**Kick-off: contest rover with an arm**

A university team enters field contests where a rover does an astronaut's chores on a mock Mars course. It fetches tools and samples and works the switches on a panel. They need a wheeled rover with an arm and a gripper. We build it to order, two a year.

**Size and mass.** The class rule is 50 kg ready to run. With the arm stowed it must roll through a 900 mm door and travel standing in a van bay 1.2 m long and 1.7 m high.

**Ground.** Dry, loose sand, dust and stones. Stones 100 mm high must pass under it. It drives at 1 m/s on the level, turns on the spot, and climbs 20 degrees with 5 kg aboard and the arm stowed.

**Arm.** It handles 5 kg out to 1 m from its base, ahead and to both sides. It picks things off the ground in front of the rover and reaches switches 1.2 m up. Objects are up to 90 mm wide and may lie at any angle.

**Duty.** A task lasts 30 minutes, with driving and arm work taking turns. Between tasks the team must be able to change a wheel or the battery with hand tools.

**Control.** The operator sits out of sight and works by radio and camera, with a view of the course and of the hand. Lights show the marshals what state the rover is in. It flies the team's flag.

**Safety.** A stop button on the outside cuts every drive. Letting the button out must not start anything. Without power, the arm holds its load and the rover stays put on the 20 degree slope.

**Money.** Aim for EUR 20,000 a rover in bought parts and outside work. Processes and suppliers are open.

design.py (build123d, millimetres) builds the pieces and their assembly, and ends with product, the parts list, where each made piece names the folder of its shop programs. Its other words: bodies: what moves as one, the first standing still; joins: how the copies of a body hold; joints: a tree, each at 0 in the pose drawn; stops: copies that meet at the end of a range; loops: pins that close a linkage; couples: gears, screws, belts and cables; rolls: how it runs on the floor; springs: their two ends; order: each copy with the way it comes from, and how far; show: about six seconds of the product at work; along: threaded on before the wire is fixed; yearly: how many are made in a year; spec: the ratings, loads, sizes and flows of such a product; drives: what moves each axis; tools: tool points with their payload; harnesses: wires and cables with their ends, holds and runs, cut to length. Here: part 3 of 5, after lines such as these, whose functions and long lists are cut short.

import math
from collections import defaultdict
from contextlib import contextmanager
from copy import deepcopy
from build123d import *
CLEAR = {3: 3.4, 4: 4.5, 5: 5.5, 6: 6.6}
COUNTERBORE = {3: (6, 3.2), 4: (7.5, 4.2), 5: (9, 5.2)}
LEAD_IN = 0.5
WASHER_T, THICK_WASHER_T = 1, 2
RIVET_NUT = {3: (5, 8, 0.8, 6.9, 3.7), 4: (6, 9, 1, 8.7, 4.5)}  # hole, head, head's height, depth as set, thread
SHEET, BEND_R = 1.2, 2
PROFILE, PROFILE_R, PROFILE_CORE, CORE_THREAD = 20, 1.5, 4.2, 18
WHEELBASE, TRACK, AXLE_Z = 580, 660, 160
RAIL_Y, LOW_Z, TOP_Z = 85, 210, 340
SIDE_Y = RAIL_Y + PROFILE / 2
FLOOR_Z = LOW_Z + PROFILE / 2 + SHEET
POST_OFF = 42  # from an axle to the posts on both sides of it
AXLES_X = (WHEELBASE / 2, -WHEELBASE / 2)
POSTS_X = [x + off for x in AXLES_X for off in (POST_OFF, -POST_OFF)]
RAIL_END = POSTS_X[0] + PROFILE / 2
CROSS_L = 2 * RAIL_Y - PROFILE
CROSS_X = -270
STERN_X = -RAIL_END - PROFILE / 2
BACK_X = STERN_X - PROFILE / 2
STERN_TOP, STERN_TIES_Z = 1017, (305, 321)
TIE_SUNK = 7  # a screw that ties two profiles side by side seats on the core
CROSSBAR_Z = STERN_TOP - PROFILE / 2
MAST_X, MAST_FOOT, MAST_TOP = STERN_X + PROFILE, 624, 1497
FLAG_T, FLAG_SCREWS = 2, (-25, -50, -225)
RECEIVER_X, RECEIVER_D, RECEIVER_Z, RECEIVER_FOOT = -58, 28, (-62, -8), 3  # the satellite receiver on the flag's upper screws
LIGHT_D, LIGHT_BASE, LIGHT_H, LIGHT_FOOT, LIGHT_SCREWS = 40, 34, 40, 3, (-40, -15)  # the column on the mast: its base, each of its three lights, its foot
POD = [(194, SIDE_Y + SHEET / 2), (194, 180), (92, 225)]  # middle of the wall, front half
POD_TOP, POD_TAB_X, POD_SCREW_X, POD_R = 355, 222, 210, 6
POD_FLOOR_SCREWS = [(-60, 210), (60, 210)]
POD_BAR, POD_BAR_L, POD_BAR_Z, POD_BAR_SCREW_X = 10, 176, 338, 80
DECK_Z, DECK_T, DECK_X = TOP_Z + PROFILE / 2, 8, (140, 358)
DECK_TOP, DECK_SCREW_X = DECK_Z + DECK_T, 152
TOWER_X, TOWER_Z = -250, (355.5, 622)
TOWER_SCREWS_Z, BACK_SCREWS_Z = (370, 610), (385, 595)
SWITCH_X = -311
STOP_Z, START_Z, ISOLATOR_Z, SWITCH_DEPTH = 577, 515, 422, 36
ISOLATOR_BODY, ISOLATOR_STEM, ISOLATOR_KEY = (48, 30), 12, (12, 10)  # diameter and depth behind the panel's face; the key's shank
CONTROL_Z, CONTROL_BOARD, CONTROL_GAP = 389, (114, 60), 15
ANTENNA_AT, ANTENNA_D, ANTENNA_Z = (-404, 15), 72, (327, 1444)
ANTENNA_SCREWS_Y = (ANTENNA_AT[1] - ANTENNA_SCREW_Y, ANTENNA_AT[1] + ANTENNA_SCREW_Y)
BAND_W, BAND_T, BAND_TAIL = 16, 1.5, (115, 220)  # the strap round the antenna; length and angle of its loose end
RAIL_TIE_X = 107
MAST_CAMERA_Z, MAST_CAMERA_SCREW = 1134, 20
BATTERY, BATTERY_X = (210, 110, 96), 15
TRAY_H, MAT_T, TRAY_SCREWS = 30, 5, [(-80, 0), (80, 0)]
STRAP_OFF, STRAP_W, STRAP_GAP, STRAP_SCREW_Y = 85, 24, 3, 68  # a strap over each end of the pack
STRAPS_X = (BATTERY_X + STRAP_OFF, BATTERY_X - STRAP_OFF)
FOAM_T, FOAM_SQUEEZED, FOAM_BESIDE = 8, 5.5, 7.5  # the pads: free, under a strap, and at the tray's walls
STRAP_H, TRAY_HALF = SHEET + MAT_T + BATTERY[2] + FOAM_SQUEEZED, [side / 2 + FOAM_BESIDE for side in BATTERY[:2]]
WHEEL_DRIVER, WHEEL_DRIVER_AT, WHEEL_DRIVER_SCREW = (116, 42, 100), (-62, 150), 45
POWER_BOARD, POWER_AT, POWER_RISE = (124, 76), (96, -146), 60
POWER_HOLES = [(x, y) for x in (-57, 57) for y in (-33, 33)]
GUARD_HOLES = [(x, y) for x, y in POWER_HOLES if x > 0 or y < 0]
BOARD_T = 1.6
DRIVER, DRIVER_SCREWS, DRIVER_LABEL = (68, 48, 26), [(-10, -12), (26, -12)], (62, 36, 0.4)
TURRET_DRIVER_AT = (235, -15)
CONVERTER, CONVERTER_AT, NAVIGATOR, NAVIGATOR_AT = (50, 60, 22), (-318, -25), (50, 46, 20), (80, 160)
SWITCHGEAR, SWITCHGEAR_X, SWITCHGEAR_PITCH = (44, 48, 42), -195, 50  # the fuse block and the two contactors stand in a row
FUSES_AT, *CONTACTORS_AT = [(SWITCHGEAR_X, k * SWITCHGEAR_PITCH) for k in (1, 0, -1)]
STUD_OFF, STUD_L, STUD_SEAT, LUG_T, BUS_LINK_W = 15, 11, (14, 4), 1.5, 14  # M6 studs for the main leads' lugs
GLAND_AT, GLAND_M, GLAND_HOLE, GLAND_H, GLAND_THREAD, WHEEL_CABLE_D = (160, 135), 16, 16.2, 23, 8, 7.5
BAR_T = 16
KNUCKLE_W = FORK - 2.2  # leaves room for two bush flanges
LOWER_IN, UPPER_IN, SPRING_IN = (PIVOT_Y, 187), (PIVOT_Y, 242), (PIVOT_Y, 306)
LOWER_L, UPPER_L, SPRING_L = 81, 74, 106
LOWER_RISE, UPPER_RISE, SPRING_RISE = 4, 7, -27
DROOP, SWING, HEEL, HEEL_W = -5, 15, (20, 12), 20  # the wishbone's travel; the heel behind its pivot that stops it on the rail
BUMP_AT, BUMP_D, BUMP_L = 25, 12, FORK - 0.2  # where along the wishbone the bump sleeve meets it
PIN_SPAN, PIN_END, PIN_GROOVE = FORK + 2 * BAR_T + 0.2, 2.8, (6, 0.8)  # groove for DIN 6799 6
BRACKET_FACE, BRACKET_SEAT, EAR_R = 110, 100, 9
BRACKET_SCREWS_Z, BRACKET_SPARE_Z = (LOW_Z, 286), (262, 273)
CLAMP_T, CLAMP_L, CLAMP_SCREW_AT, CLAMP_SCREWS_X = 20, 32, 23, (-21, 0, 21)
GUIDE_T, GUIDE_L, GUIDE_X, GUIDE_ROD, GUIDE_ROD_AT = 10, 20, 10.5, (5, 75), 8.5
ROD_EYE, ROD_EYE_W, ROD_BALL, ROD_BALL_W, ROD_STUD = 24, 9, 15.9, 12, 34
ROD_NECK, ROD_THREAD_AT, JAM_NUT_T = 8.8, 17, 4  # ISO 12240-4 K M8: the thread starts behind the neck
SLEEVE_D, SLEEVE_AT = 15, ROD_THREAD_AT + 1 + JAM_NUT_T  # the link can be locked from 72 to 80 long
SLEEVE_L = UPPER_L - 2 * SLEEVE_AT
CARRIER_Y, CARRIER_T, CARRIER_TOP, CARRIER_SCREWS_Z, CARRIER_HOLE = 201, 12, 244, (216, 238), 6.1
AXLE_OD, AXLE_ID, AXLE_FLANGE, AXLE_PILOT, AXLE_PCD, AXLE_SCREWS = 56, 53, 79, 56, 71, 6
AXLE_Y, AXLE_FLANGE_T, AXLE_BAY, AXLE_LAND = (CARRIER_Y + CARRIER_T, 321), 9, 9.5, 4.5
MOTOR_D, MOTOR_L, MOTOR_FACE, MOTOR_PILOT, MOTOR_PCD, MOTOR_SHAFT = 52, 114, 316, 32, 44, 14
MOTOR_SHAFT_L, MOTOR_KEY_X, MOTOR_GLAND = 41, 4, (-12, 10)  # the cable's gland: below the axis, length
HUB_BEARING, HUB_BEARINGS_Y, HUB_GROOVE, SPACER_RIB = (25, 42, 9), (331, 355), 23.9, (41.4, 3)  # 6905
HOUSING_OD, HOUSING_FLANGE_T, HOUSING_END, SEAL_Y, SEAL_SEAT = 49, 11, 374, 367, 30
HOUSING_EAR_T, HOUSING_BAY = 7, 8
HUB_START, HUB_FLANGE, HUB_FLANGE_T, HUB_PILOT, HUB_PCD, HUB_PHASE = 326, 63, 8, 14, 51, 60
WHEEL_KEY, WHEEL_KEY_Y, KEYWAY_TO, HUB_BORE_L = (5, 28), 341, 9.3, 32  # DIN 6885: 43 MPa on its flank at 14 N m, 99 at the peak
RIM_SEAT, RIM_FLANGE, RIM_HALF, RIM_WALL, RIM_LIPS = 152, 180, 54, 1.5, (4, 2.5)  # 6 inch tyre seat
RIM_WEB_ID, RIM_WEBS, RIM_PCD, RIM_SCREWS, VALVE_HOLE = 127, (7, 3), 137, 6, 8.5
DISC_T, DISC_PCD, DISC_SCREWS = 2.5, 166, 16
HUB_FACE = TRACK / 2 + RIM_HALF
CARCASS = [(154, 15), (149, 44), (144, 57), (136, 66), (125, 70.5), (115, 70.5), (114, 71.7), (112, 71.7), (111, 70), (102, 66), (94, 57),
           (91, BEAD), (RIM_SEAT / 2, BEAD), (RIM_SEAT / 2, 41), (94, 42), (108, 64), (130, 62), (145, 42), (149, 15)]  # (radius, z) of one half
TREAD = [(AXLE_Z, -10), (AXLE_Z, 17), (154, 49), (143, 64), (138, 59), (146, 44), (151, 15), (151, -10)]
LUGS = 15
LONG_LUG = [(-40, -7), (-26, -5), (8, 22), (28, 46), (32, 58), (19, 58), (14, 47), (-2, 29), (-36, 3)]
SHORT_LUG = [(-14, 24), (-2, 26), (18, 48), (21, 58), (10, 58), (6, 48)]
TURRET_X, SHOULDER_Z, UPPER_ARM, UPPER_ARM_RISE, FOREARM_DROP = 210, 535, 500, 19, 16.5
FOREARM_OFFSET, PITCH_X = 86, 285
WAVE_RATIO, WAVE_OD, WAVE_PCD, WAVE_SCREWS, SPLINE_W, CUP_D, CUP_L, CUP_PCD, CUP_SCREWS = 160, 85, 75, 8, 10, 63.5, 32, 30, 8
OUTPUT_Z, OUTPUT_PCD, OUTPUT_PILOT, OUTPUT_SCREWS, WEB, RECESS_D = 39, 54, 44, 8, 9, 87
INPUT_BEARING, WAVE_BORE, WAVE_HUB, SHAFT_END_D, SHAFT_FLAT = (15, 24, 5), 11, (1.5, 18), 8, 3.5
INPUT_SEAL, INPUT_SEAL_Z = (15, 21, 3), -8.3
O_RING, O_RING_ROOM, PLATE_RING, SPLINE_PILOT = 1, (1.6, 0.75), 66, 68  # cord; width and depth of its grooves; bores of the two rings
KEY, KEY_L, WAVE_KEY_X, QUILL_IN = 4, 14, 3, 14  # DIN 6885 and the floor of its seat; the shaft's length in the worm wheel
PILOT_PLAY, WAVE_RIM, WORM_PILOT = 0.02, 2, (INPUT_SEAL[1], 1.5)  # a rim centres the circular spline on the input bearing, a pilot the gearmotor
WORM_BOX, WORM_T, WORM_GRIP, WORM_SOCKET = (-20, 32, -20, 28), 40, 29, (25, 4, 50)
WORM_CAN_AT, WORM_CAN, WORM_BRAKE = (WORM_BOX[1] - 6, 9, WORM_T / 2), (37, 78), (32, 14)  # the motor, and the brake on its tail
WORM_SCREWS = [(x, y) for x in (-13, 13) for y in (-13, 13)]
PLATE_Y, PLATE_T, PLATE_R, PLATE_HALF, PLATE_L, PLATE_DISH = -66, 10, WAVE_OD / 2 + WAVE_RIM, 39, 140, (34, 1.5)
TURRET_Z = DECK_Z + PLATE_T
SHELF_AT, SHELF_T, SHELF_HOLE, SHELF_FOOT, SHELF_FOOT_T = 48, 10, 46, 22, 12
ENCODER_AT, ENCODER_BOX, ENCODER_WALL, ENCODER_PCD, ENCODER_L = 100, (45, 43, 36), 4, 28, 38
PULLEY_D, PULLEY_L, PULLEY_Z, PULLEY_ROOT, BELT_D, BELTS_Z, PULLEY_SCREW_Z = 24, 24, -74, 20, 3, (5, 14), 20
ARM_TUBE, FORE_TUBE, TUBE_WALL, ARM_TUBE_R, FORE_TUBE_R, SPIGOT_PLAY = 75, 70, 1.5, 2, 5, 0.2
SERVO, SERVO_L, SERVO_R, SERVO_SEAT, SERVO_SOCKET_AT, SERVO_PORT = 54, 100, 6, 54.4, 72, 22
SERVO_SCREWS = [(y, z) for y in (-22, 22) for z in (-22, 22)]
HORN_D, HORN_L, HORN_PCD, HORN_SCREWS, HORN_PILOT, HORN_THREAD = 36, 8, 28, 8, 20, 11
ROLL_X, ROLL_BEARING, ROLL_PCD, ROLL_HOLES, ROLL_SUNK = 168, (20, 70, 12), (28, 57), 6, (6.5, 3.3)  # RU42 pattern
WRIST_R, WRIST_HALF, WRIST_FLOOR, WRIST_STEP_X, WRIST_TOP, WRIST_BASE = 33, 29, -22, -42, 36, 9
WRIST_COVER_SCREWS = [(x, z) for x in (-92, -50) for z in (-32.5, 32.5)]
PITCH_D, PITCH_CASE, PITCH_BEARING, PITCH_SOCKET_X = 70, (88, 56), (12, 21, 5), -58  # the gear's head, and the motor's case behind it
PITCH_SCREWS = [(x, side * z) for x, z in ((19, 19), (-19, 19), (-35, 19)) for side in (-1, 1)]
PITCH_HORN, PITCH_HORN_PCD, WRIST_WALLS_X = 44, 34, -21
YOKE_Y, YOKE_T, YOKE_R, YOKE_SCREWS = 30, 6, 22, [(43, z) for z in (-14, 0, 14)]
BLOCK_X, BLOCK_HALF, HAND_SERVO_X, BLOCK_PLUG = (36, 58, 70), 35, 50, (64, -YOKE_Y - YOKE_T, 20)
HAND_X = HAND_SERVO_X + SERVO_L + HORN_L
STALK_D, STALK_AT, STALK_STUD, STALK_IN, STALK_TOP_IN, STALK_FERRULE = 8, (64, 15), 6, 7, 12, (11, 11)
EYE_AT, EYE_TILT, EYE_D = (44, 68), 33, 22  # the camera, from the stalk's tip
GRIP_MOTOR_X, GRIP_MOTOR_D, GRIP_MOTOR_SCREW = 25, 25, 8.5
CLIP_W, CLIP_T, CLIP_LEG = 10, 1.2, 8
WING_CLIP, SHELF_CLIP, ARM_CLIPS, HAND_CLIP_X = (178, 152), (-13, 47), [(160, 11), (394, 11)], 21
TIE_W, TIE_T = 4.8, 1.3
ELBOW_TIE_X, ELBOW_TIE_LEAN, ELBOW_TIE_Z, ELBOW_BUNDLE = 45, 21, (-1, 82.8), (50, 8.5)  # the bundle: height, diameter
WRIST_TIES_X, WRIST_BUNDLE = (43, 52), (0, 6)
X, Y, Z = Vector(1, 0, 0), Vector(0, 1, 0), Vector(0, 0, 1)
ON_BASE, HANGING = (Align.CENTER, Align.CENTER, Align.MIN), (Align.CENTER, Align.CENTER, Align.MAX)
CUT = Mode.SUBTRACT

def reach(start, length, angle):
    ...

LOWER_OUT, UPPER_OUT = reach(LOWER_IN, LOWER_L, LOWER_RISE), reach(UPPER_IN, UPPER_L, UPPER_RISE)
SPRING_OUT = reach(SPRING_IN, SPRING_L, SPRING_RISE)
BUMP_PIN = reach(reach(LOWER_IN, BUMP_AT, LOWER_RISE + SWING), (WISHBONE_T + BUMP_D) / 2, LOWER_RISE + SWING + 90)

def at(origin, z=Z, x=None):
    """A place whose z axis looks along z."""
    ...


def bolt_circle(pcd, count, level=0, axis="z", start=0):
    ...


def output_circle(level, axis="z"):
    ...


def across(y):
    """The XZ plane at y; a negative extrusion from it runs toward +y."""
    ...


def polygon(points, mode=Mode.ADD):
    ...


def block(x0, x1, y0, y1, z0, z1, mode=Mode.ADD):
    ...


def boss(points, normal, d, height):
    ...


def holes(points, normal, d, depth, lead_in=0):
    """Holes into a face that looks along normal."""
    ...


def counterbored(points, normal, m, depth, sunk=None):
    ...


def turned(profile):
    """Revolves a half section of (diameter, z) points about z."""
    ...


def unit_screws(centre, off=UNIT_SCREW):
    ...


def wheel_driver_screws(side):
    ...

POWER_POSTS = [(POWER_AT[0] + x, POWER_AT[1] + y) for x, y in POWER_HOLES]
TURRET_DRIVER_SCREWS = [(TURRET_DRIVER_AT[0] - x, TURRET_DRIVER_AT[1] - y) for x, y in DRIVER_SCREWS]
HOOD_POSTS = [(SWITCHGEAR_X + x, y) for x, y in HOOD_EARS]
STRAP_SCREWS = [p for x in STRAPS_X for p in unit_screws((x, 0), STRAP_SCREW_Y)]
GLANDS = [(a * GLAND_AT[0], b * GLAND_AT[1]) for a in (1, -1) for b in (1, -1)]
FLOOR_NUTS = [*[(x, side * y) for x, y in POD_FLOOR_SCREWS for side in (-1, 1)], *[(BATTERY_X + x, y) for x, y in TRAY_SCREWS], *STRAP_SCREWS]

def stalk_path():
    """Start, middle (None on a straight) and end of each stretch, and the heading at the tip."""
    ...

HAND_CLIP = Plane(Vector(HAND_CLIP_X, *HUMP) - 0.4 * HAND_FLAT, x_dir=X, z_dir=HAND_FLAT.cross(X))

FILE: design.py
def make_rod_end():
    with BuildPart() as eye:
        Cylinder(ROD_EYE / 2, ROD_EYE_W)
        chamfer(eye.edges().filter_by(GeomType.CIRCLE), 1.2)
        boss([(0, 0, 0)], X, ROD_NECK, ROD_THREAD_AT)
        boss([(0, 0, 0)], X, 8, ROD_STUD)
        Sphere(ROD_BALL / 2 + 0.03, mode=CUT)
    return eye.part


def make_rod_end_ball():
    with BuildPart() as ball:
        Sphere(ROD_BALL / 2)
        Box(ROD_EYE, ROD_EYE, ROD_BALL_W, mode=Mode.INTERSECT)
        Hole(4)
    return ball.part


def make_gland():
    with BuildPart() as gland:
        turned([(0, -GLAND_THREAD), (GLAND_M, -GLAND_THREAD), (GLAND_M, 16), (18.5, 16), (17.5, 20), (13, GLAND_H), (0, GLAND_H)])
        for z, height in ((0, 4), (6, 10)):
            with BuildSketch(Plane.XY.offset(z)):
                RegularPolygon(9.5, 6, major_radius=False)
            extrude(amount=height)
        holes([(0, 0, GLAND_H)], Z, WHEEL_CABLE_D, GLAND_H + GLAND_THREAD)
    return gland.part


def clip_eye(d):
    return d / 2 + CLIP_LEG, d / 2 + CLIP_T


def make_p_clip(d):
    """The screw is at the origin; the cable runs along x."""
    with BuildPart() as clip:
        with BuildSketch(Plane.YZ):
            polygon([(-CLIP_W / 2, 0), (clip_eye(d)[0] - 1, 0), (clip_eye(d)[0] - 1, 2 * CLIP_T), (-CLIP_W / 2, 2 * CLIP_T)])
            with Locations(clip_eye(d)):
                Circle(d / 2 + CLIP_T)
                Circle(d / 2, mode=CUT)
        extrude(amount=CLIP_W / 2, both=True)
        holes([(0, 0, 2 * CLIP_T)], Z, 4.4, 2 * CLIP_T)
    return clip.part


def cable_tie(half, bundle, head_z, tail):
    """half: the link's outline on the bundle's side, from below; tail: length and angle."""
    side, (z, d), middle = max(y for y, _ in half), bundle, len(half) // 2
    loop = [*half[:middle], (side + d, z - 1), (side + d, z + 1), *half[middle:], *[(-a, b) for a, b in half[::-1]]]
    with BuildPart() as tie:
        with BuildSketch(Plane.YZ):
            polygon(loop)
            offset(amount=TIE_T)
            with Locations(Pos(-side - 4, head_z) * Rot(0, 0, tail[1])):
                Rectangle(tail[0], TIE_T, align=(Align.MIN, Align.CENTER))
            polygon(loop, CUT)
        extrude(amount=TIE_W / 2, both=True)
        block(-4, 4, -side - 5.6, -side, head_z - 4, head_z + 4)
    return tie.part


def make_elbow_tie():
    return cable_tie([(ARM_TUBE / 2, z) for z in ELBOW_TIE_Z], ELBOW_BUNDLE, 8, (10, 180))


def make_wrist_tie(tail):
    half = [(YOKE_Y - 2, -BLOCK_HALF), (YOKE_Y + YOKE_T, -YOKE_R), (YOKE_Y + YOKE_T, YOKE_R), (YOKE_Y - 2, BLOCK_HALF)]
    return cable_tie(half, WRIST_BUNDLE, 14, tail)


def make_rail_tie():
    with BuildPart() as tie:
        with BuildSketch(Plane.YZ):
            RectangleRounded(PROFILE + 2 * TIE_T, PROFILE + 2 * TIE_T, PROFILE_R + TIE_T)
            RectangleRounded(PROFILE, PROFILE, PROFILE_R, mode=CUT)
        extrude(amount=TIE_W / 2, both=True)
        block(-4, 4, PROFILE / 2, PROFILE / 2 + 5.6, -4, 4)
    return tie.part


def make_antenna_strap():
    """Round the antenna, which stands on the origin; its end hangs over the crossbar, whose top is z = 0."""
    front, (length, angle) = STERN_X + PROFILE / 2 - ANTENNA_AT[0], BAND_TAIL
    root = [(-BAND_W / 2, BAND_T), (BAND_W, BAND_T)]
    with BuildPart() as strap:
        Cylinder(ANTENNA_D / 2 + BAND_T, BAND_W, align=ON_BASE)
        block(0, front, root[0][0], root[1][0], 0, BAND_T)
        holes([(0, 0, 0)], -Z, ANTENNA_D, BAND_W)
        with BuildSketch(Plane.YZ.offset(front)):
            polygon([*root, reach(root[1], length, angle), reach(root[0], length - BAND_W, angle)])
        extrude(amount=BAND_T)
    return strap.part


# ================================================================ bought units
def tyre_lug(outline, side):
    with BuildPart() as lug:
        with BuildSketch(Plane.XZ.rotated((0, 0, -30))):
            polygon([(r, side * z) for r, z in TREAD])
        revolve(axis=Axis.Z, revolution_arc=60)
        with BuildSketch(Plane.YZ):
            polygon([(t, side * z) for t, z in outline])
        extrude(amount=AXLE_Z + 5, mode=Mode.INTERSECT)
    return lug.part


def make_tyre():
    with BuildPart() as stud:
        Box(17, 17, 8)
        block(-4, 4, -4, 4, 2, 4, CUT)
    pitch, tread = 360 / LUGS, []
    for side in (-1, 1):
        shoulder = at((130.5, 0, side * 67.5), (0.38, 0, side * 0.92), Y)
        for shape, turn in ((tyre_lug(LONG_LUG, side), 0), (tyre_lug(SHORT_LUG, side), 15), (shoulder * stud.part, 14)):
            tread += [Rot(0, 0, turn + pitch * (k + side / 4) + 7) * deepcopy(shape) for k in range(LUGS)]
    with BuildPart() as tyre:
        turned([(2 * r, z) for r, z in CARCASS] + [(2 * r, -z) for r, z in CARCASS[::-1]])
        add(tread)
    return tyre.part


def make_tyre_valve():
    """A rubber-covered stem; the rim's tyre seat is z = 0."""
    neck = VALVE_HOLE + 0.3
    with BuildPart() as valve:
        turned([(0, 0), (neck - 1, 0), (neck, LEAD_IN), (neck, 6), (7, 8), (7, 23), (0, 23)])
        boss([(0, 0, 19)], X, 6, 8)
        boss([(8, 0, 19)], X, 7.7, 14)
    return valve.part


def make_wheel_motor():
    with BuildPart() as motor:
        turned([(0, -MOTOR_L), (MOTOR_D - 2, -MOTOR_L), (MOTOR_D - 2, -56), (MOTOR_D, -56), (MOTOR_D, 0), (MOTOR_PILOT, 0), (MOTOR_PILOT, 3),
                (MOTOR_SHAFT + 0.1, 3), (MOTOR_SHAFT + 0.1, -8), (20.1, -8), (20.1, -12), (0, -12)])
        holes(bolt_circle(MOTOR_PCD, 4, start=45), Z, 5, 11)
        boss([(0, MOTOR_GLAND[0], -MOTOR_L)], -Z, 13, MOTOR_GLAND[1])
    return motor.part


def make_wheel_motor_shaft():
    with BuildPart() as shaft:
        boss([(0, 0, -11.9)], Z, MOTOR_SHAFT, 11.9 + MOTOR_SHAFT_L)
        boss([(0, 0, -11.9)], Z, 20, 3.8)
        with BuildSketch(Plane.YZ.offset(MOTOR_KEY_X)):
            with Locations((0, WHEEL_KEY_Y - MOTOR_FACE)):
                SlotOverall(*WHEEL_KEY[::-1], rotation=90)
        extrude(amount=WHEEL_KEY[0], mode=CUT)
    return shaft.part


def make_circular_spline():
    with BuildPart() as spline:
        turned([(CUP_D + 0.1, 0), (WAVE_OD, 0), (WAVE_OD, SPLINE_W), (SPLINE_PILOT, SPLINE_W), (SPLINE_PILOT, SPLINE_W + 2), (CUP_D + 0.1, SPLINE_W + 2)])
        holes(bolt_circle(WAVE_PCD, WAVE_SCREWS, start=22.5), -Z, CLEAR[4], SPLINE_W)
    return spline.part


def make_flexspline():
    with BuildPart() as cup:
        turned([(CUP_D - 3, 0.5), (CUP_D, 0.5), (CUP_D, SPLINE_W), (CUP_D - 1.5, SPLINE_W), (CUP_D - 1.5, CUP_L - 2), (40, CUP_L - 2), (40, CUP_L),
                (20, CUP_L), (20, CUP_L - 3), (CUP_D - 3, CUP_L - 3)])
        holes(bolt_circle(CUP_PCD, CUP_SCREWS, CUP_L), Z, CLEAR[6], 3)
    return cup.part


def make_wave_generator():
    start, end = WAVE_HUB
    with BuildPart() as cam:
        turned([(WAVE_BORE, start), (CUP_D - 3.1, start), (CUP_D - 3.1, SPLINE_W), (22, SPLINE_W), (22, end), (WAVE_BORE, end)])
        block(0, WAVE_KEY_X + KEY + 0.3, -KEY / 2, KEY / 2, start, end, CUT)
    return cam.part


def make_output_outer_ring():
    bore, recess, floor = SPLINE_PILOT + PILOT_PLAY, SPLINE_PILOT + 2 * O_RING_ROOM[1], SPLINE_W + 1.3 * O_RING
    with BuildPart() as outer:
        turned([(recess, SPLINE_W), (WAVE_OD, SPLINE_W), (WAVE_OD, OUTPUT_Z - 0.7), (66.4, OUTPUT_Z - 0.7), (66.4, CUP_L + 5.5), (71.1, CUP_L + 3),
                (66.4, CUP_L + 0.5), (bore, CUP_L - 3), (bore, floor), (recess, floor)])
        holes(bolt_circle(WAVE_PCD, WAVE_SCREWS, SPLINE_W, start=22.5), -Z, 4, 13)
    return outer.part


def make_output_inner_ring():
    with BuildPart() as inner:
        turned([(12, CUP_L - 2), (20, CUP_L - 2), (20, CUP_L), (66, CUP_L), (66.3, CUP_L + 0.5), (71, CUP_L + 3), (66.3, CUP_L + 5.5), (66, OUTPUT_Z),
                (OUTPUT_PILOT, OUTPUT_Z), (OUTPUT_PILOT, OUTPUT_Z + 2), (12, OUTPUT_Z + 2)])
        holes(bolt_circle(CUP_PCD, CUP_SCREWS, CUP_L), -Z, 6, 9)
        holes(output_circle(OUTPUT_Z), Z, 6, OUTPUT_Z - CUP_L)
    return inner.part


def make_worm_motor():
    x, y, top = WORM_SOCKET
    with BuildPart() as motor:
        block(*WORM_BOX, 0, WORM_T)
        fillet(motor.edges().filter_by(Axis.Z), 6)
        boss([WORM_CAN_AT], X, *WORM_CAN)
        block(x - 6, x + 6, y - 8, y + 8, WORM_T, top)
        boss([(0, 0, 0)], -Z, *WORM_PILOT)
        holes([(0, 0, -WORM_PILOT[1])], -Z, 16, WORM_PILOT[1])
        holes([(0, 0, 0)], -Z, 14.1, 30)
        counterbored([(a, b, WORM_T) for a, b in WORM_SCREWS], Z, 4, WORM_T, WORM_T - WORM_GRIP)
    return motor.part


def make_worm_brake():
    with BuildPart() as brake:
        boss([Vector(WORM_CAN_AT) + X * WORM_CAN[1]], X, *WORM_BRAKE)
        chamfer(brake.edges().sort_by(Axis.X)[-1], 1)
    return brake.part


def make_worm_quill():
    with BuildPart() as quill:
        turned([(SHAFT_END_D, 1), (14, 1), (14, 29.9), (SHAFT_END_D, 29.9)])
        block(SHAFT_FLAT + 0.02, 5, -3, 3, 1, 29.9)
    return quill.part


def make_encoder():
    with BuildPart() as encoder:
        turned([(0, -ENCODER_L), (36, -ENCODER_L), (36, 0), (20, 0), (20, 6), (SHAFT_END_D + 0.1, 6), (SHAFT_END_D + 0.1, -6), (0, -6)])
        holes(bolt_circle(ENCODER_PCD, 3), Z, 3, 6)
    return encoder.part


def flatted_shaft(d, start, end, flat_from):
    with BuildPart() as shaft:
        boss([(0, 0, start)], Z, d - 0.02, end - start)
        block(d / 2 - 0.5, d, -d, d, flat_from, end, CUT)
    return shaft.part


def make_belt():
    with BuildPart() as belt:
        with BuildSketch(mode=Mode.PRIVATE) as loop:
            SlotCenterPoint((ENCODER_AT / 2, 0), (ENCODER_AT, 0), PULLEY_ROOT + BELT_D)
        path = loop.sketch.wire()
        with BuildSketch(Plane(path @ 0, z_dir=path % 0)):
            Circle(BELT_D / 2)
        sweep(path=path)
    return belt.part


def make_roll_servo():
    """The horn's face is x = 0."""
    with BuildPart() as servo:
        with BuildSketch(Plane.YZ.offset(-HORN_L)):
            RectangleRounded(SERVO, SERVO, SERVO_R)
        extrude(amount=-SERVO_L)
        holes([(-HORN_L, 0, 0)], X, HORN_D + 0.1, 6)
        for x, normal in ((-HORN_L, X), (-HORN_L - SERVO_L, -X)):
            holes([(x, y, z) for y, z in SERVO_SCREWS], normal, 4, 10)
        with Locations(*[(-HORN_L - 18, 1.2 * y, 1.2 * z) for y, z in SERVO_SCREWS]):  # the case screws lie in notches of its edges
            Box(12, 18, 18, mode=CUT)
        boss([(-HORN_L - 12, y, z) for y, z in SERVO_SCREWS], -X, 7, 4)
        holes([(x, -SERVO / 2, z) for x in (-16, -50, -70) for z in (-9, 9)], -Y, 2.5, 4)
        holes([(x, y, SERVO / 2) for x in (-16, -40) for y in (-9, 9)], Z, 2.5, 4)
    return servo.part


def make_servo_horn(d, pcd, m):
    with BuildPart() as horn:
        turned([(0, -HORN_L - 5.9), (d, -HORN_L - 5.9), (d, 0), (HORN_PILOT, 0), (HORN_PILOT, 2.5), (0, 2.5)])
        holes(bolt_circle(pcd, HORN_SCREWS), Z, m, HORN_THREAD)
    return horn.part


def make_pitch_servo():
    """The head holds a size 17 strain wave set, 60 across; a flat 45 mm motor with its brake and driver lies beside it."""
    with BuildPart() as servo:
        with BuildSketch(across(WRIST_FLOOR)):
            Circle(PITCH_D / 2)
            RectangleRounded(*PITCH_CASE, 9, align=(Align.MAX, Align.CENTER))
        extrude(amount=WRIST_FLOOR + 1 - WRIST_HALF)
        holes([(0, YOKE_Y, 0)], Y, PITCH_HORN + 0.1, HORN_L + 6)
        holes([(x, WRIST_FLOOR, z) for x, z in PITCH_SCREWS], -Y, 4, 7)
    return servo.part


def make_roll_outer_ring():
    _, outside, width = ROLL_BEARING
    with BuildPart() as outer:
        turned([(42, 0), (outside, 0), (outside, width), (42, width), (42, 9.4), (48.5, width / 2), (42, 2.6)])
        holes(bolt_circle(ROLL_PCD[1], ROLL_HOLES, width), Z, CLEAR[3], width)
        holes(bolt_circle(ROLL_PCD[1], ROLL_HOLES, width), Z, *ROLL_SUNK)
    return outer.part

def make_roll_inner_ring():
    bore, _, width = ROLL_BEARING
    with BuildPart() as inner:
        turned([(bore, LEAD_IN), (bore + 1, 0), (41, 0), (41.9, 2.6), (48.4, width / 2), (41.9, 9.4), (41, width), (bore, width)])
        holes(bolt_circle(ROLL_PCD[0], ROLL_HOLES, width), Z, 3, width)
    return inner.part


def make_grip_motor():
    with BuildPart() as motor:
        turned([(0, -68), (14, -68), (14, -64), (GRIP_MOTOR_D, -64), (GRIP_MOTOR_D, -62), (8, -62), (8, -59), (GRIP_MOTOR_D - 0.6, -59),
                (GRIP_MOTOR_D - 0.6, -25), (GRIP_MOTOR_D, -25), (GRIP_MOTOR_D, 0), (7, 0), (7, 2.5), (4.1, 2.5), (4.1, -5), (0, -5)])
        holes(bolt_circle(2 * GRIP_MOTOR_SCREW, 2), Z, 3, 6)
    return motor.part


def make_servo_driver():
    length, width, height = DRIVER
    with BuildPart() as driver:
        Box(length, width, height, align=ON_BASE)
        chamfer(driver.edges().filter_by(Axis.X).group_by(Axis.Z)[-1], 3)
        with Locations((0, 0, height)):
            Box(*DRIVER_LABEL, align=HANGING, mode=CUT)
        counterbored([(x, y, height) for x, y in DRIVER_SCREWS], Z, 3, height, height - 6)
    return driver.part


def make_box_unit(size, screws, m=4):
    """A cased unit with tapped holes in its underside."""
    with BuildPart() as unit:
        Box(*size, align=ON_BASE)
        fillet(unit.edges().filter_by(Axis.Z), 3)
        holes([(x, y, 0) for x, y in screws], -Z, m, 8)
    return unit.part


def stud_seats(face):
    return [(0, side * STUD_OFF, face + math.copysign(STUD_SEAT[1], face)) for side in (-1, 1)]


def main_studs(face):
    """Two studs on their seats, with a barrier between them."""
    outward = Z * math.copysign(1, face)
    boss(stud_seats(face), -outward, *STUD_SEAT)
    boss(stud_seats(face), outward, 6, STUD_L)
    block(-18, 18, -1, 1, face, face + math.copysign(STUD_SEAT[1] + STUD_L, face))


def make_switchgear():
    with BuildPart() as unit:
        Box(*SWITCHGEAR, align=ON_BASE)
        fillet(unit.edges().filter_by(Axis.Z), 3)
        holes([(x, y, 0) for x, y in unit_screws((0, 0))], -Z, 4, 8)
        main_studs(SWITCHGEAR[2])
    return unit.part


def make_battery():
    with BuildPart() as pack:
        Box(*BATTERY, align=ON_BASE)
        fillet(pack.edges(), 8)
    return pack.part


def panel_stem(depth):
    return [(0, -depth), (22, -depth), (22, 0)]


def make_light_column():
    """The column's base on its angle foot; the mast's top is z = 0."""
    face = PROFILE / 2
    with BuildPart() as column:
        Cylinder(LIGHT_D / 2, LIGHT_BASE, align=ON_BASE)
        block(face, face + LIGHT_FOOT, -face, face, LIGHT_SCREWS[0] - 10, 1)
        holes([(face + LIGHT_FOOT, 0, z) for z in LIGHT_SCREWS], X, CLEAR[5], LIGHT_FOOT)
    return column.part


def make_lamp():
    """One light of the column."""
    with BuildPart() as lamp:
        Cylinder(LIGHT_D / 2, LIGHT_H, align=ON_BASE)
        chamfer(lamp.edges().filter_by(GeomType.CIRCLE), 1)
    return lamp.part


def make_stop_button():
    with BuildPart() as button:
        turned([*panel_stem(SWITCH_DEPTH), (30, 0), (30, 11), (22, 11), (22, 20), (40, 22), (40, 33), (30, 39), (0, 39)])
    return button.part


def make_start_button():
    with BuildPart() as button:
        turned([*panel_stem(SWITCH_DEPTH), (29, 0), (29, 10), (24, 11), (24, 9), (0, 9)])
    return button.part


def make_isolator():
    d, depth = ISOLATOR_BODY
    with BuildPart() as switch:
        turned([(0, -depth), (d, -depth), (d, -SHEET), (22, -SHEET), (22, ISOLATOR_STEM), (0, ISOLATOR_STEM)])
        holes([(0, 0, ISOLATOR_STEM)], Z, *ISOLATOR_KEY)
        main_studs(-depth)
    return switch.part


def make_isolator_key():
    d, depth = ISOLATOR_KEY
    with BuildPart() as key:
        boss([(0, 0, ISOLATOR_STEM - depth)], Z, d, depth + 8)
        block(-20, 20, -4, 4, ISOLATOR_STEM + 4, ISOLATOR_STEM + 20)
    return key.part


def make_antenna():
    length = ANTENNA_Z[1] - ANTENNA_Z[0]
    with BuildPart() as antenna:
        turned([(0, 0), (ANTENNA_D - 2, 0), (ANTENNA_D, 1), (ANTENNA_D, length - 14), (ANTENNA_D + 5, length - 14), (ANTENNA_D + 5, length - 2),
                (ANTENNA_D, length), (0, length)])
    return antenna.part


def make_mast_camera():
    with BuildPart() as camera:
        boss([(0, 0, 0)], Y, 54, 3)
        boss([(0, 0, 0)], Y, 24, 30)
        with Locations(at((0, 19, 0), (0.96, 0, -0.28))):
            Cylinder(7, 30, align=ON_BASE)
            with Locations((0, 0, 30)):
                Cylinder(15, 56, align=ON_BASE)
            with Locations((0, 0, 83)):
                Cylinder(12, 3, align=ON_BASE, mode=CUT)
        holes([(0, 3, side * MAST_CAMERA_SCREW) for side in (-1, 1)], Y, CLEAR[5], 3)
    return camera.part


def make_satellite_receiver():
    """A helix antenna with its receiver, on a flat foot; the origin is on the flag, at the mast's top."""
    low, high = RECEIVER_Z
    with BuildPart() as receiver:
        boss([(RECEIVER_X, RECEIVER_D / 2 + 1, low)], Z, RECEIVER_D, high - low)
        fillet(receiver.edges().sort_by(Axis.Z)[-1], 6)
        block(RECEIVER_X - 6, 8, 0, RECEIVER_FOOT, low, FLAG_SCREWS[0] + 8)
        holes([(0, RECEIVER_FOOT, z) for z in FLAG_SCREWS[:2]], Y, CLEAR[5], RECEIVER_FOOT)
    return receiver.part


def make_camera_stalk():
    """A gooseneck: it is set by hand, and gives way at a knock."""
    (first, *middles, last), heading = stalk_path()
    shoulder, (x, z) = reach(last[2], -STALK_TOP_IN, heading), reach((0, 0), 1, heading)
    with BuildPart() as stalk:
        with BuildLine(Plane.XZ) as path:
            for start, middle, end in (((0, STALK_IN), *first[1:]), *middles, (*last[:2], shoulder)):
                ThreePointArc(start, middle, end) if middle else Line(start, end)
        with BuildSketch(Plane.XY.offset(STALK_IN)):
            Circle(STALK_D / 2)
        sweep(path=path.line)
        for spot, outward, stud in (((0, 0, STALK_IN), -Z, STALK_IN), ((shoulder[0], 0, shoulder[1]), Vector(x, 0, z), STALK_TOP_IN)):
            boss([spot], outward, STALK_STUD, stud)
            boss([spot], -outward, *STALK_FERRULE)
    return stalk.part


def make_wrist_camera():
    with BuildPart() as camera:
        turned([(0, -20), (8, -20), (8, -14), (EYE_D, -14), (EYE_D, 10), (EYE_D + 3, 10), (EYE_D + 3, 15), (14, 15), (12, 13), (0, 13)])
    return camera.part


# ================================================================ where each copy sits, in the order of assembly
PLACES, BODIES = defaultdict(list), defaultdict(list, frame=[])
JOINS, JOINTS, STOPS, LOOPS, COUPLES, DRIVES, SPRINGS, WHEELS = [], [], [], [], [], [], [], []
BENCHES, ARM_HOLDS = [[]], {}


def copy(piece, body, place):
    PLACES[piece].append(place)
    BODIES[body].append(name := f"{piece}-{len(PLACES[piece])}")
    return name


def point(place, spot=(0, 0, 0)):
    return [round(v, 4) for v in (place * Pos(*spot)).position]


def way(place, direction=Z):
    return [round(v, 6) for v in (place * Pos(*direction)).position - place.position]


def step(names, direction, travel):
    BENCHES[-1].append({"put": names, "from": direction, "travel": travel} if BENCHES[-1] else {"put": names})


def put(piece, body, place, comes=Z, travel=40, **joined):
    """One step. comes is in the piece's own frame; press=, glue=, crimp= or snap= names the copy that it is joined to."""
    places = place if isinstance(place, list) else [place]
    names = [copy(piece, body, p) for p in places]
    step(names, way(places[0], comes), travel)
    JOINS.extend([name, other, how] for how, other in joined.items() for name in names)
    return names if isinstance(place, list) else names[0]


def put_unit(fixed, moving, comes=Z, travel=40, fitted=()):
    """The fixed and the moving part of a bought unit, each as (piece, body, place), and the pieces that come fitted to the fixed one."""
    names = [copy(*fixed), copy(*moving)]
    step(names + [copy(piece, *fixed[1:]) for piece in fitted], way(fixed[2], comes), travel)
    return names


def screws(piece, body, frame, points, normal, clear=3):
    return put(piece, body, [frame * at(p, normal) for p in points], travel=int(piece.rpartition("x")[2]) + clear)


@contextmanager
def aside(name, direction, travel):
    """What is put inside is built on a bench and then fitted as one."""
    BENCHES.append([])
    yield
    steps = BENCHES.pop()
    BENCHES[-1].append({"group": name, "steps": steps})
    step([f"@{name}"], list(direction), travel)


def hinge(name, on, moves, place, axis=Z, **more):
    JOINTS.append({"name": name, "type": "hinge", "on": on, "moves": moves, "at": point(place), "axis": way(place, axis), **more})


def drive(joint, by, rated, peak, speed, **more):
    DRIVES.append({"joint": joint, "by": by, "rated": rated, "peak": peak, "speed": speed, **more})


UNFOLDED = {"shoulder": 55, "elbow": -90}  # the wrist is free once the forearm has left the upper arm
WORLD = Location()
SIDES = (WORLD, Rot(0, 0, 180))
CORNERS = {f"{end} {side}": Pos(x, 0, 0) * turn for end, x in zip(("front", "rear"), AXLES_X) for side, turn in zip(("left", "right"), SIDES)}
TURRET = Pos(TURRET_X, 0, TURRET_Z)
UPPER = Pos(TURRET_X, 0, SHOULDER_Z) * Rot(0, UPPER_ARM_RISE - 180, 0)
ELBOW = Pos(*point(UPPER, (UPPER_ARM, 0, 0))) * Rot(0, FOREARM_DROP, 0)
FORE = ELBOW * Pos(0, 0, FOREARM_OFFSET)
WRIST = FORE * Pos(PITCH_X, 0, 0)
HAND = WRIST * Pos(HAND_X, 0, 0)
POWER = Pos(*POWER_AT, FLOOR_Z + POWER_RISE)
STUDS_Y, STUDS_Z = [y + side * STUD_OFF for _, y in (FUSES_AT, *CONTACTORS_AT) for side in (1, -1)], FLOOR_Z + SWITCHGEAR[2] + STUD_SEAT[1]
ISOLATOR = at((SWITCH_X, SIDE_Y + SHEET, ISOLATOR_Z), Y, Z)
ISOLATOR_STUDS = stud_seats(-ISOLATOR_BODY[1])
RECEIVER = Pos(MAST_X, SIDE_Y + FLAG_T, MAST_TOP)
LIGHTS = Pos(MAST_X, RAIL_Y, MAST_TOP)
CONTROL = at((TOWER_X - SHEET - CONTROL_GAP - BOARD_T, 0, CONTROL_Z), X)


def slot_nuts(points, normal, along, travel):
    for p in points:
        put("Slot nut", "frame", at(p, normal, along), X, travel)


def washered(piece, points, normal, thick=False):
    """M5 screws of the frame. A thick washer bridges the slot; a plain one keeps the tip off the slot's floor."""
    put("Thick washer M5" if thick else "Washer M5", "frame", [at(p, normal) for p in points], travel=5)
    screws(piece, "frame", Pos(normal * (THICK_WASHER_T if thick else WASHER_T)), points, normal)


def core_screws(points, normal):
    washered("Button screw M5x35", points, normal, thick=True)


def build_frame():
    with aside("floor", Z, 40):
        floor = put("Floor", "frame", Pos(0, 0, FLOOR_Z - SHEET))
        for piece, points in (("Clinch nut M4", FLOOR_NUTS), ("Clinch nut M3", TURRET_DRIVER_SCREWS)):
            put(piece, "frame", [at((x, y, FLOOR_Z - SHEET), -Z) for x, y in points], press=floor)
    put("Cross member", "frame", [at((x, -CROSS_L / 2, LOW_Z), Y) for x in AXLES_X], Y)
    for s in (1, -1):
        y, out = s * RAIL_Y, Y * s
        put("Bottom rail", "frame", Pos(0, y, LOW_Z), -Z)
        slot_nuts([(x, s * SIDE_Y, LOW_Z) for x in POSTS_X[::-1]], out, X, 700)
        core_screws([(x, s * SIDE_Y, LOW_Z) for x in AXLES_X], out)
        put("Post", "frame", [Pos(x, y, FLOOR_Z) for x in POSTS_X])
        core_screws([(x, y, LOW_Z - PROFILE / 2) for x in POSTS_X], -Z)
        slot_nuts([(x, s * SIDE_Y, BRACKET_SCREWS_Z[1]) for x in POSTS_X], out, Z, 60)
        slot_nuts([(-RAIL_END, y, z) for z in STERN_TIES_Z], -X, Z, 60)
        put("Stern post", "frame", Pos(STERN_X, y, FLOOR_Z), -X)
        core_screws([(STERN_X, y, LOW_Z - PROFILE / 2)], -Z)
        screws("Cap screw M5x18", "frame", WORLD, [(BACK_X + TIE_SUNK, y, z) for z in STERN_TIES_Z], -X)
        put("Top rail", "frame", Pos(0, y, TOP_Z))
        core_screws([(x, y, DECK_Z) for x in POSTS_X[2:]], Z)
        slot_nuts([(end * POD_SCREW_X, s * SIDE_Y, TOP_Z) for end in (-1, 1)], out, X, 600)
        slot_nuts([(DECK_SCREW_X, y, DECK_Z)], Z, X, 220)
    put("Cross member", "frame", at((CROSS_X, -CROSS_L / 2, TOP_Z), Y), -Y)
    for name, z in (("stern bar", TOP_Z), ("crossbar", CROSSBAR_Z)):
        with aside(name, -X, 40):
            put("Cross member", "frame", at((STERN_X, -CROSS_L / 2, z), Y))
            slot_nuts([(BACK_X, y, z) for y in ANTENNA_SCREWS_Y], -X, Y, 130)
    for s in (1, -1):
        slot_nuts([(STERN_X, s * SIDE_Y, z) for z in TOWER_SCREWS_Z], Y * s, Z, 670)
        slot_nuts([(BACK_X, s * RAIL_Y, z) for z in BACK_SCREWS_Z], -X, Z, 670)
        put("Side strip", "frame", at((0, s * (SIDE_Y + SHEET / 2) + SHEET / 2, TOP_Z), -Y), Z * -s)
        screws("Button screw M5x35", "frame", WORLD, [(x, s * (SIDE_Y + SHEET), TOP_Z) for x in (CROSS_X, STERN_X)], Y * s)
        core_screws([(STERN_X, s * SIDE_Y, CROSSBAR_Z)], Y * s)


def bushes(owner, body, place, spots):
    for end in (-1, 1):
        put("Bush", body, [place * at((end * KNUCKLE_W / 2, y, 0), X * end) for y in spots], press=owner)


def pivot_pin(body, corner, spot):
    outward = X if way(corner, X)[0] * corner.position.X > 0 else -X
    pin = put("Pivot pin", body, corner * at((0, *spot), outward), travel=110)
    put("E clip 6", body, [corner * at((end * PIN_SPAN / 2, *spot), X * end) for end in (-1, 1)], X, 12, snap=pin)
    return pin


def build_hub(name, axle):
    upright, wheel = f"{name} upright", f"{name} wheel"
    on = lambda y: axle * Pos(0, 0, y)
    put("Axle tube", upright, on(AXLE_Y[0]))
    screws("Cap screw M4x16", upright, axle, bolt_circle(AXLE_PCD, AXLE_SCREWS, CARRIER_Y + COUNTERBORE[4][1]), -Z)
    motor = put_unit(("Wheel motor", upright, on(MOTOR_FACE)), ("Wheel motor shaft", wheel, on(MOTOR_FACE)), -Z, 160)
    screws("Cap screw M5x16", upright, axle, bolt_circle(MOTOR_PCD, 4, AXLE_Y[1] + 2, start=45), Z)
    put("Wheel key", wheel, on(WHEEL_KEY_Y) * Pos(MOTOR_KEY_X, 0, 0), X, 8)
    with aside(f"{name} hub", way(axle), 50):
        housing = put("Bearing housing", upright, on(AXLE_Y[1]))
        rings = []
        for y in HUB_BEARINGS_Y:
            rings.append(put_unit(("Hub bearing outer", upright, on(y)), ("Hub bearing inner", wheel, on(y)), travel=50)[1])
            if len(rings) == 1:
                put("Bearing spacer", wheel, on(y + HUB_BEARING[2]))
        put("Circlip 42", upright, on(HUB_BEARINGS_Y[1] + HUB_BEARING[2]), snap=housing)
        put("Shaft seal", upright, on(SEAL_Y), press=housing)
        hub = put("Hub shaft", wheel, on(HUB_START), travel=60)
        JOINS.extend([inner, hub, "press"] for inner in rings)
        put("Circlip 25", wheel, on(HUB_BEARINGS_Y[0] - 1.2), -Z, snap=hub)
        put("Hub cap", wheel, on(HUB_FACE), press=hub)
    screws("Cap screw M4x16", upright, axle, bolt_circle(AXLE_PCD, AXLE_SCREWS, AXLE_Y[1] + HOUSING_EAR_T), Z, 65)
    hinge(wheel, upright, wheel, Pos(*point(on(TRACK / 2))), Y)
    drive(wheel, motor, 14, 32, 420, brake=True)


def spring_end(body, place):
    with aside(body, way(place, -Y), 60):
        guide = put("Guide block", body, place)
        put("Guide rod", body, place * at((GUIDE_X, GUIDE_ROD_AT, 0), Y), press=guide)
        bushes(put("Spring clamp", body, place, -Y), body, place, (0,))
        screws("Countersunk screw M4x20", body, place, [(x, CLAMP_SCREW_AT, CLAMP_T / 2) for x in CLAMP_SCREWS_X], Z)


def build_corner(name, corner):
    wishbone, upright, top, foot = (f"{name} {part}" for part in ("wishbone", "upright", "top clamp", "foot clamp"))
    link = lambda spot, rise, x=0: corner * Pos(x, *spot) * Rot(rise, 0, 0)
    axle, sides = corner * at((0, 0, AXLE_Z), Y, -X), (-POST_OFF, POST_OFF)
    hinge(wishbone, "frame", wishbone, link(LOWER_IN, 0), X, range=[DROOP, SWING])
    hinge(upright, wishbone, upright, link(LOWER_OUT, 0), X)

    with aside(wishbone, way(corner, Y), 40):  # the first pin lines the brackets up before they are screwed on
        place = link(LOWER_IN, LOWER_RISE)
        bushes(arm := put("Wishbone", wishbone, place), wishbone, place, (0, LOWER_L))
        for end, x in zip((-1, 1), sides):
            put("Suspension bracket", "frame", corner * at((x, 0, 0), X), Z * end)
        pivot_pin("frame", corner, LOWER_IN)
    screws("Cap screw M5x10", "frame", corner, [(x, BRACKET_SEAT, z) for x in sides for z in BRACKET_SCREWS_Z], Y)
    sleeve = put("Bump sleeve", "frame", corner * at((-BUMP_L / 2, *BUMP_PIN), X), X)
    pivot_pin("frame", corner, BUMP_PIN)
    for end, stop in ((DROOP, "Bottom rail-1" if "left" in name else "Bottom rail-2"), (SWING, sleeve)):
        STOPS.append({"joint": wishbone, "at": end, "between": [arm, stop]})
    with aside(upright, way(corner, Y), 60):
        put("Carrier", upright, axle * Pos(0, 0, CARRIER_Y))
        for end, x in zip((-1, 1), sides):
            put("Upright cheek", upright, corner * at((x, 0, 0), X), Z * end)
            screws("Button screw M6x25", upright, corner, [(x + end * BAR_T / 2, CARRIER_Y + CARRIER_T / 2, z) for z in CARRIER_SCREWS_Z], X * end)
        build_hub(name, axle)
    pivot_pin(upright, corner, LOWER_OUT)

    strut = link(SPRING_IN, SPRING_RISE)
    with aside(f"{name} spring", way(corner, (0, 0.8, 0.6)), 160):
        spring_end(top, strut)
        slab = put("Spring slab", top, strut * Pos(0, SPRING_L / 2, 0), Y, 60)
        spring_end(foot, strut * Pos(0, SPRING_L, 0) * Rot(0, 0, 180))
    pivot_pin("frame", corner, SPRING_IN)
    pivot_pin(upright, corner, SPRING_OUT)
    hinge(top, "frame", top, strut, X)
    hinge(f"{name} spring", top, foot, strut * Pos(0, SPRING_L / 2, 0), Y, type="slide")
    LOOPS.append({"between": [foot, upright], "at": point(link(SPRING_OUT, 0)), "axis": [1, 0, 0]})
    SPRINGS.append({"copy": slab, "from": [top, point(strut, (0, CLAMP_L, 0))], "to": [foot, point(strut, (0, SPRING_L - CLAMP_L, 0))]})

    for k, end in enumerate((-1, 1), 1):
        rod, x = f"{name} rod {k}", end * (POST_OFF + BAR_T / 2 + ROD_BALL_W / 2)
        place = link(UPPER_IN, UPPER_RISE, x)
        with aside(rod, way(corner, X * end), 15):
            put("Link sleeve", rod, place * at((0, SLEEVE_AT, 0), Y))
            for y, outward in ((SLEEVE_AT, -Y), (SLEEVE_AT + SLEEVE_L, Y)):
                put("Thin nut M8", rod, place * at((0, y, 0), outward, Z))
            for body, y, stud in (("frame", 0, Y), (upright, UPPER_L, -Y)):
                eye = place * at((0, y, 0), X, stud)
                put_unit(("Rod end", rod, eye), ("Rod end ball", body, eye), -X)
        for body, spot in (("frame", UPPER_IN), (upright, UPPER_OUT)):
            screws("Button screw M8x25", body, corner, [(x + end * ROD_BALL_W / 2, *spot)], X * end)
        hinge(rod, "frame", rod, place, X)
        LOOPS.append({"between": [rod, upright], "at": point(place, (0, UPPER_L, 0)), "axis": [1, 0, 0]})


def build_wheel(name, corner):
    wheel, middle = f"{name} wheel", corner * at((0, TRACK / 2, AXLE_Z), Y, -X)
    with aside(wheel, way(middle), 130):
        put("Outer rim", wheel, middle)
        upright = at(point(middle), -Y, -Z)  # all four treads point the same way
        WHEELS.append([wheel, put("Tyre", wheel, upright, Z * way(middle)[1], 130)])
        rim = put("Inner rim", wheel, middle * Rot(180, 0, 0), travel=80)
        screws("Cap screw M5x10", wheel, middle, bolt_circle(RIM_PCD, RIM_SCREWS, -RIM_WEBS[1]), -Z)
        put("Tyre valve", wheel, middle * at((0, -RIM_SEAT / 2, -RIM_HALF / 2), Y, -Z), travel=10, press=rim)  # the inflated tube holds it in its hole
        put("Wheel disc", wheel, middle * Pos(0, 0, RIM_HALF))
        screws("Countersunk screw M3x6", wheel, middle, bolt_circle(DISC_PCD, DISC_SCREWS, RIM_HALF + DISC_T), Z)
    screws("Cap screw M6x10", wheel, middle, bolt_circle(HUB_PCD, 4, RIM_HALF + DISC_T, start=HUB_PHASE), Z)


def build_electrics():
    under = lambda piece, points: screws(piece, "frame", WORLD, [(x, y, FLOOR_Z - SHEET) for x, y in points], -Z)
    above = lambda points: screws("Button screw M4x8", "frame", WORLD, [(x, y, FLOOR_Z + SHEET) for x, y in points], Z)
    put("Cable gland", "frame", [at((x, y, FLOOR_Z - SHEET), -Z) for x, y in GLANDS], travel=12)
    put("Gland nut", "frame", [Pos(x, y, FLOOR_Z) for x, y in GLANDS])
    units = [("Fuse block", FUSES_AT), *[("Contactor", centre) for centre in CONTACTORS_AT], ("Converter", CONVERTER_AT), ("Navigation unit", NAVIGATOR_AT)]
    for piece, centre in units:
        put(piece, "frame", Pos(*centre, FLOOR_Z), -X if piece == "Converter" else Z, 140)
        under("Button screw M4x8", unit_screws(centre))
    put("Bus link", "frame", [Pos(SWITCHGEAR_X, side * SWITCHGEAR_PITCH / 2, STUDS_Z) for side in (1, -1)])
    put("Lock nut M6", "frame", [Pos(SWITCHGEAR_X, y, STUDS_Z + LUG_T) for y in STUDS_Y[1:-1]])
    for s in (1, -1):
        put("Wheel driver", "frame", Pos(WHEEL_DRIVER_AT[0], s * WHEEL_DRIVER_AT[1], FLOOR_Z))
        under("Button screw M4x8", wheel_driver_screws(s))
    servo_driver("frame", Pos(*TURRET_DRIVER_AT, FLOOR_Z) * Rot(0, 0, 180))
    put("Long standoff", "frame", [Pos(x, y, FLOOR_Z) for x, y in POWER_POSTS + HOOD_POSTS])
    under("Button screw M3x8", POWER_POSTS + HOOD_POSTS)
    put("Power board", "frame", POWER)
    screws("Button screw M3x8", "frame", POWER, [(*p, BOARD_T) for p in POWER_HOLES if p not in GUARD_HOLES], Z)
    put("Cover standoff", "frame", [POWER * Pos(*p, BOARD_T) for p in GUARD_HOLES], travel=10)
    put("Battery tray", "frame", Pos(BATTERY_X, 0, FLOOR_Z), travel=140)
    above([(BATTERY_X + x, y) for x, y in TRAY_SCREWS])
    put("Battery mat", "frame", Pos(BATTERY_X, 0, FLOOR_Z + SHEET), travel=140, glue="Battery tray-1")
    for inward, half in ((X, TRAY_HALF[0]), (-X, TRAY_HALF[0]), (Y, TRAY_HALF[1]), (-Y, TRAY_HALF[1])):
        wall = Vector(BATTERY_X, 0, FLOOR_Z + TRAY_H - STRAP_W / 2) - inward * half
        put("Battery pad", "frame", at(wall, inward, Z), glue="Battery tray-1")
    put("Battery", "frame", Pos(BATTERY_X, 0, FLOOR_Z + SHEET + MAT_T), travel=140)
    for end, x in zip(("front", "rear"), STRAPS_X):
        with aside(f"{end} battery strap", Z, 140):
            strap = put("Battery strap", "frame", Pos(x, 0, FLOOR_Z))
            put("Strap pad", "frame", Pos(x, 0, FLOOR_Z + STRAP_H - FOAM_T), -Z, 110, glue=strap)
    above(STRAP_SCREWS)


def build_pods():
    for side in SIDES:
        put("Pod wall", "frame", side * Pos(0, 0, FLOOR_Z), travel=140)
        screws("Button screw M4x8", "frame", side, [(x, y, FLOOR_Z + SHEET) for x, y in POD_FLOOR_SCREWS], Z)
        put("Pod bar", "frame", side * Pos(0, POD[-1][1] - (SHEET + POD_BAR) / 2, POD_BAR_Z))
        screws("Button screw M5x12", "frame", side, [(end * POD_BAR_SCREW_X, POD[-1][1] + SHEET / 2, POD_BAR_Z) for end in (-1, 1)], Y)
    for s in (1, -1):
        screws("Button screw M5x6", "frame", WORLD, [(-POD_SCREW_X, s * (SIDE_Y + SHEET), TOP_Z)], Y * s)


def rivet_nuts(d, tube, body, place, spots):
    """Gives the place on top of their heads."""
    put(f"Rivet nut M{d}", body, [place * Pos(*spot) for spot in spots], crimp=tube)
    return place * Pos(0, 0, RIVET_NUT[d][2])


def servo_driver(body, place, tube=None):
    if tube:
        place = rivet_nuts(3, tube, body, place, DRIVER_SCREWS)
    put("Servo driver", body, place, travel=140)
    screws("Cap screw M3x14" if tube else "Cap screw M3x12", body, place, [(x, y, 6) for x, y in DRIVER_SCREWS], Z)


def p_clip(name, d, body, place, screw):
    ARM_HOLDS[name] = {"by": put(f"P clip {d}", body, place), "at": point(place, (0, *clip_eye(d))), "along": way(place, X)}
    screws(screw, body, place, [(0, 0, 2 * CLIP_T)], Z)


def tie_on(link, piece, body, place):
    tie = copy(piece, body, place)
    BENCHES[-1].append({"put": [tie], "in_place": "tied"})
    JOINS.append([tie, link, "tie"])
    return tie


def tie_round(link, piece, body, place, side, bundle):
    return {"by": tie_on(link, piece, body, place), "at": point(place, (0, side + bundle[1] / 2, bundle[0])), "along": way(place, X)}


def build_harness_holds():
    tie_on("Top rail-2", "Rail tie", "frame", Pos(RAIL_TIE_X, -RAIL_Y, TOP_Z))
    p_clip("wing", 10, "frame", Pos(*WING_CLIP, DECK_TOP + SHEET), "Button screw M4x8")
    p_clip("shelf", 10, "turret", at((TURRET_X + SHELF_CLIP[0], SHELF_CLIP[1], SHOULDER_Z - SHELF_AT - SHELF_T / 2), Y, Z), "Button screw M4x8")
    for name, d, (x, z) in zip(("root", "tip"), (12, 10), ARM_CLIPS):
        seat = rivet_nuts(4, "Upper arm tube-1", "upper arm", UPPER * at((x, ARM_TUBE / 2, z), Y, -X), [(0, 0)])
        p_clip(name, d, "upper arm", seat, "Button screw M4x12")
    x, z = WRIST_COVER_SCREWS[0]
    p_clip("wrist", 8, "wrist housing", WRIST * at((x, WRIST_HALF + SHEET, z), Y, -X), "Button screw M3x10")
    p_clip("hand", 6, "hand", HAND * HAND_CLIP.location, "Button screw M4x8")
    elbow = FORE * Pos(ELBOW_TIE_X, 0, -FORE_TUBE / 2) * Rot(0, -ELBOW_TIE_LEAN, 0)
    ARM_HOLDS["elbow"] = tie_round("Elbow housing-1", "Elbow tie", "forearm", elbow, ARM_TUBE / 2, ELBOW_BUNDLE)
    for piece, x in zip(("Rear wrist tie", "Front wrist tie"), WRIST_TIES_X):
        ARM_HOLDS["yoke"] = tie_round("Wrist block-1", piece, "wrist", WRIST * Pos(x, 0, 0), YOKE_Y + YOKE_T, WRIST_BUNDLE)


def cartridge(joint, fixed, moving, plate, seat, output, shaft_piece):
    """The strain wave set with its bearings and input shaft, screwed to a plate at seat.
    A lip seal on the shaft and an O-ring on each side of the circular spline keep the grease in and the sand out."""
    rotor = f"{joint} input"
    outer, inner = put_unit(("Input bearing outer", fixed, seat * Pos(0, 0, -INPUT_BEARING[2])),
                            ("Input bearing inner", rotor, seat * Pos(0, 0, -INPUT_BEARING[2])))
    put("Input seal", fixed, seat * Pos(0, 0, INPUT_SEAL_Z), -Z, press=plate)
    put("Plate O-ring", fixed, seat * Pos(0, 0, -O_RING_ROOM[1]))
    with aside(f"{joint} cartridge", way(seat), 90):
        put_unit(("Output bearing outer", fixed, seat), ("Output bearing inner", moving, output))
        cup = put("Flexspline", moving, output, -Z)
        screws("Cap screw M6x10", moving, output, bolt_circle(CUP_PCD, CUP_SCREWS, CUP_L - 3), -Z)
        put("Spline O-ring", fixed, seat * Pos(0, 0, SPLINE_W), -Z)
        put("Circular spline", fixed, seat, -Z)
        with aside(rotor, way(seat, -Z), 80):
            shaft = put(shaft_piece, rotor, seat)
            put("Key", rotor, seat * Pos(WAVE_KEY_X, 0, sum(WAVE_HUB) / 2), X)
            generator = put("Wave generator", rotor, seat, travel=80)
            put("E clip 9", rotor, seat * Pos(0, 0, WAVE_HUB[1]), X, snap=shaft)
    screws("Cap screw M4x25", fixed, seat, bolt_circle(WAVE_PCD, WAVE_SCREWS, COUNTERBORE[4][1] - PLATE_T, start=22.5), -Z)
    JOINS.extend([[outer, plate, "glue"], [inner, shaft, "glue"]])
    return [generator, cup]


def worm_motor(joint, body, place, mesh, ratio):
    """1.3 N m at 200 rpm, through 160 to 1 at 68 %, gives 140 N m, which is also the strain wave set's largest average torque.
    The driver's current limit sets the peak. At 60 % the worm doesn't lock itself: a spring brake on the motor's shaft holds the arm without power.
    Its 0.1 N m is 2.7 times the 0.037 N m that the joint's peak would ask of it through gears without any friction.
    The absolute encoder on the worm wheel gives the joint's angle through gear teeth alone, and keeps it when the supply is cut."""
    rotor = f"{joint} input"
    motor = put_unit(("Worm motor", body, place), ("Worm motor quill", rotor, place * Rot(0, 0, QUILL_TURN[joint])), fitted=["Worm motor brake"])
    screws("Cap screw M4x35", body, place, [(x, y, WORM_GRIP) for x, y in WORM_SCREWS], Z)
    hinge(rotor, body, rotor, place)
    COUPLES.append({"follows": rotor, "drive": joint, "ratio": ratio, "between": mesh, "unit": True})
    drive(joint, motor, 140, 176, 7.5, brake=True)


QUILL_TURN = {"turret": 0, "shoulder": -90 - UPPER_ARM_RISE, "elbow": 90 + UPPER_ARM_RISE - FOREARM_DROP}
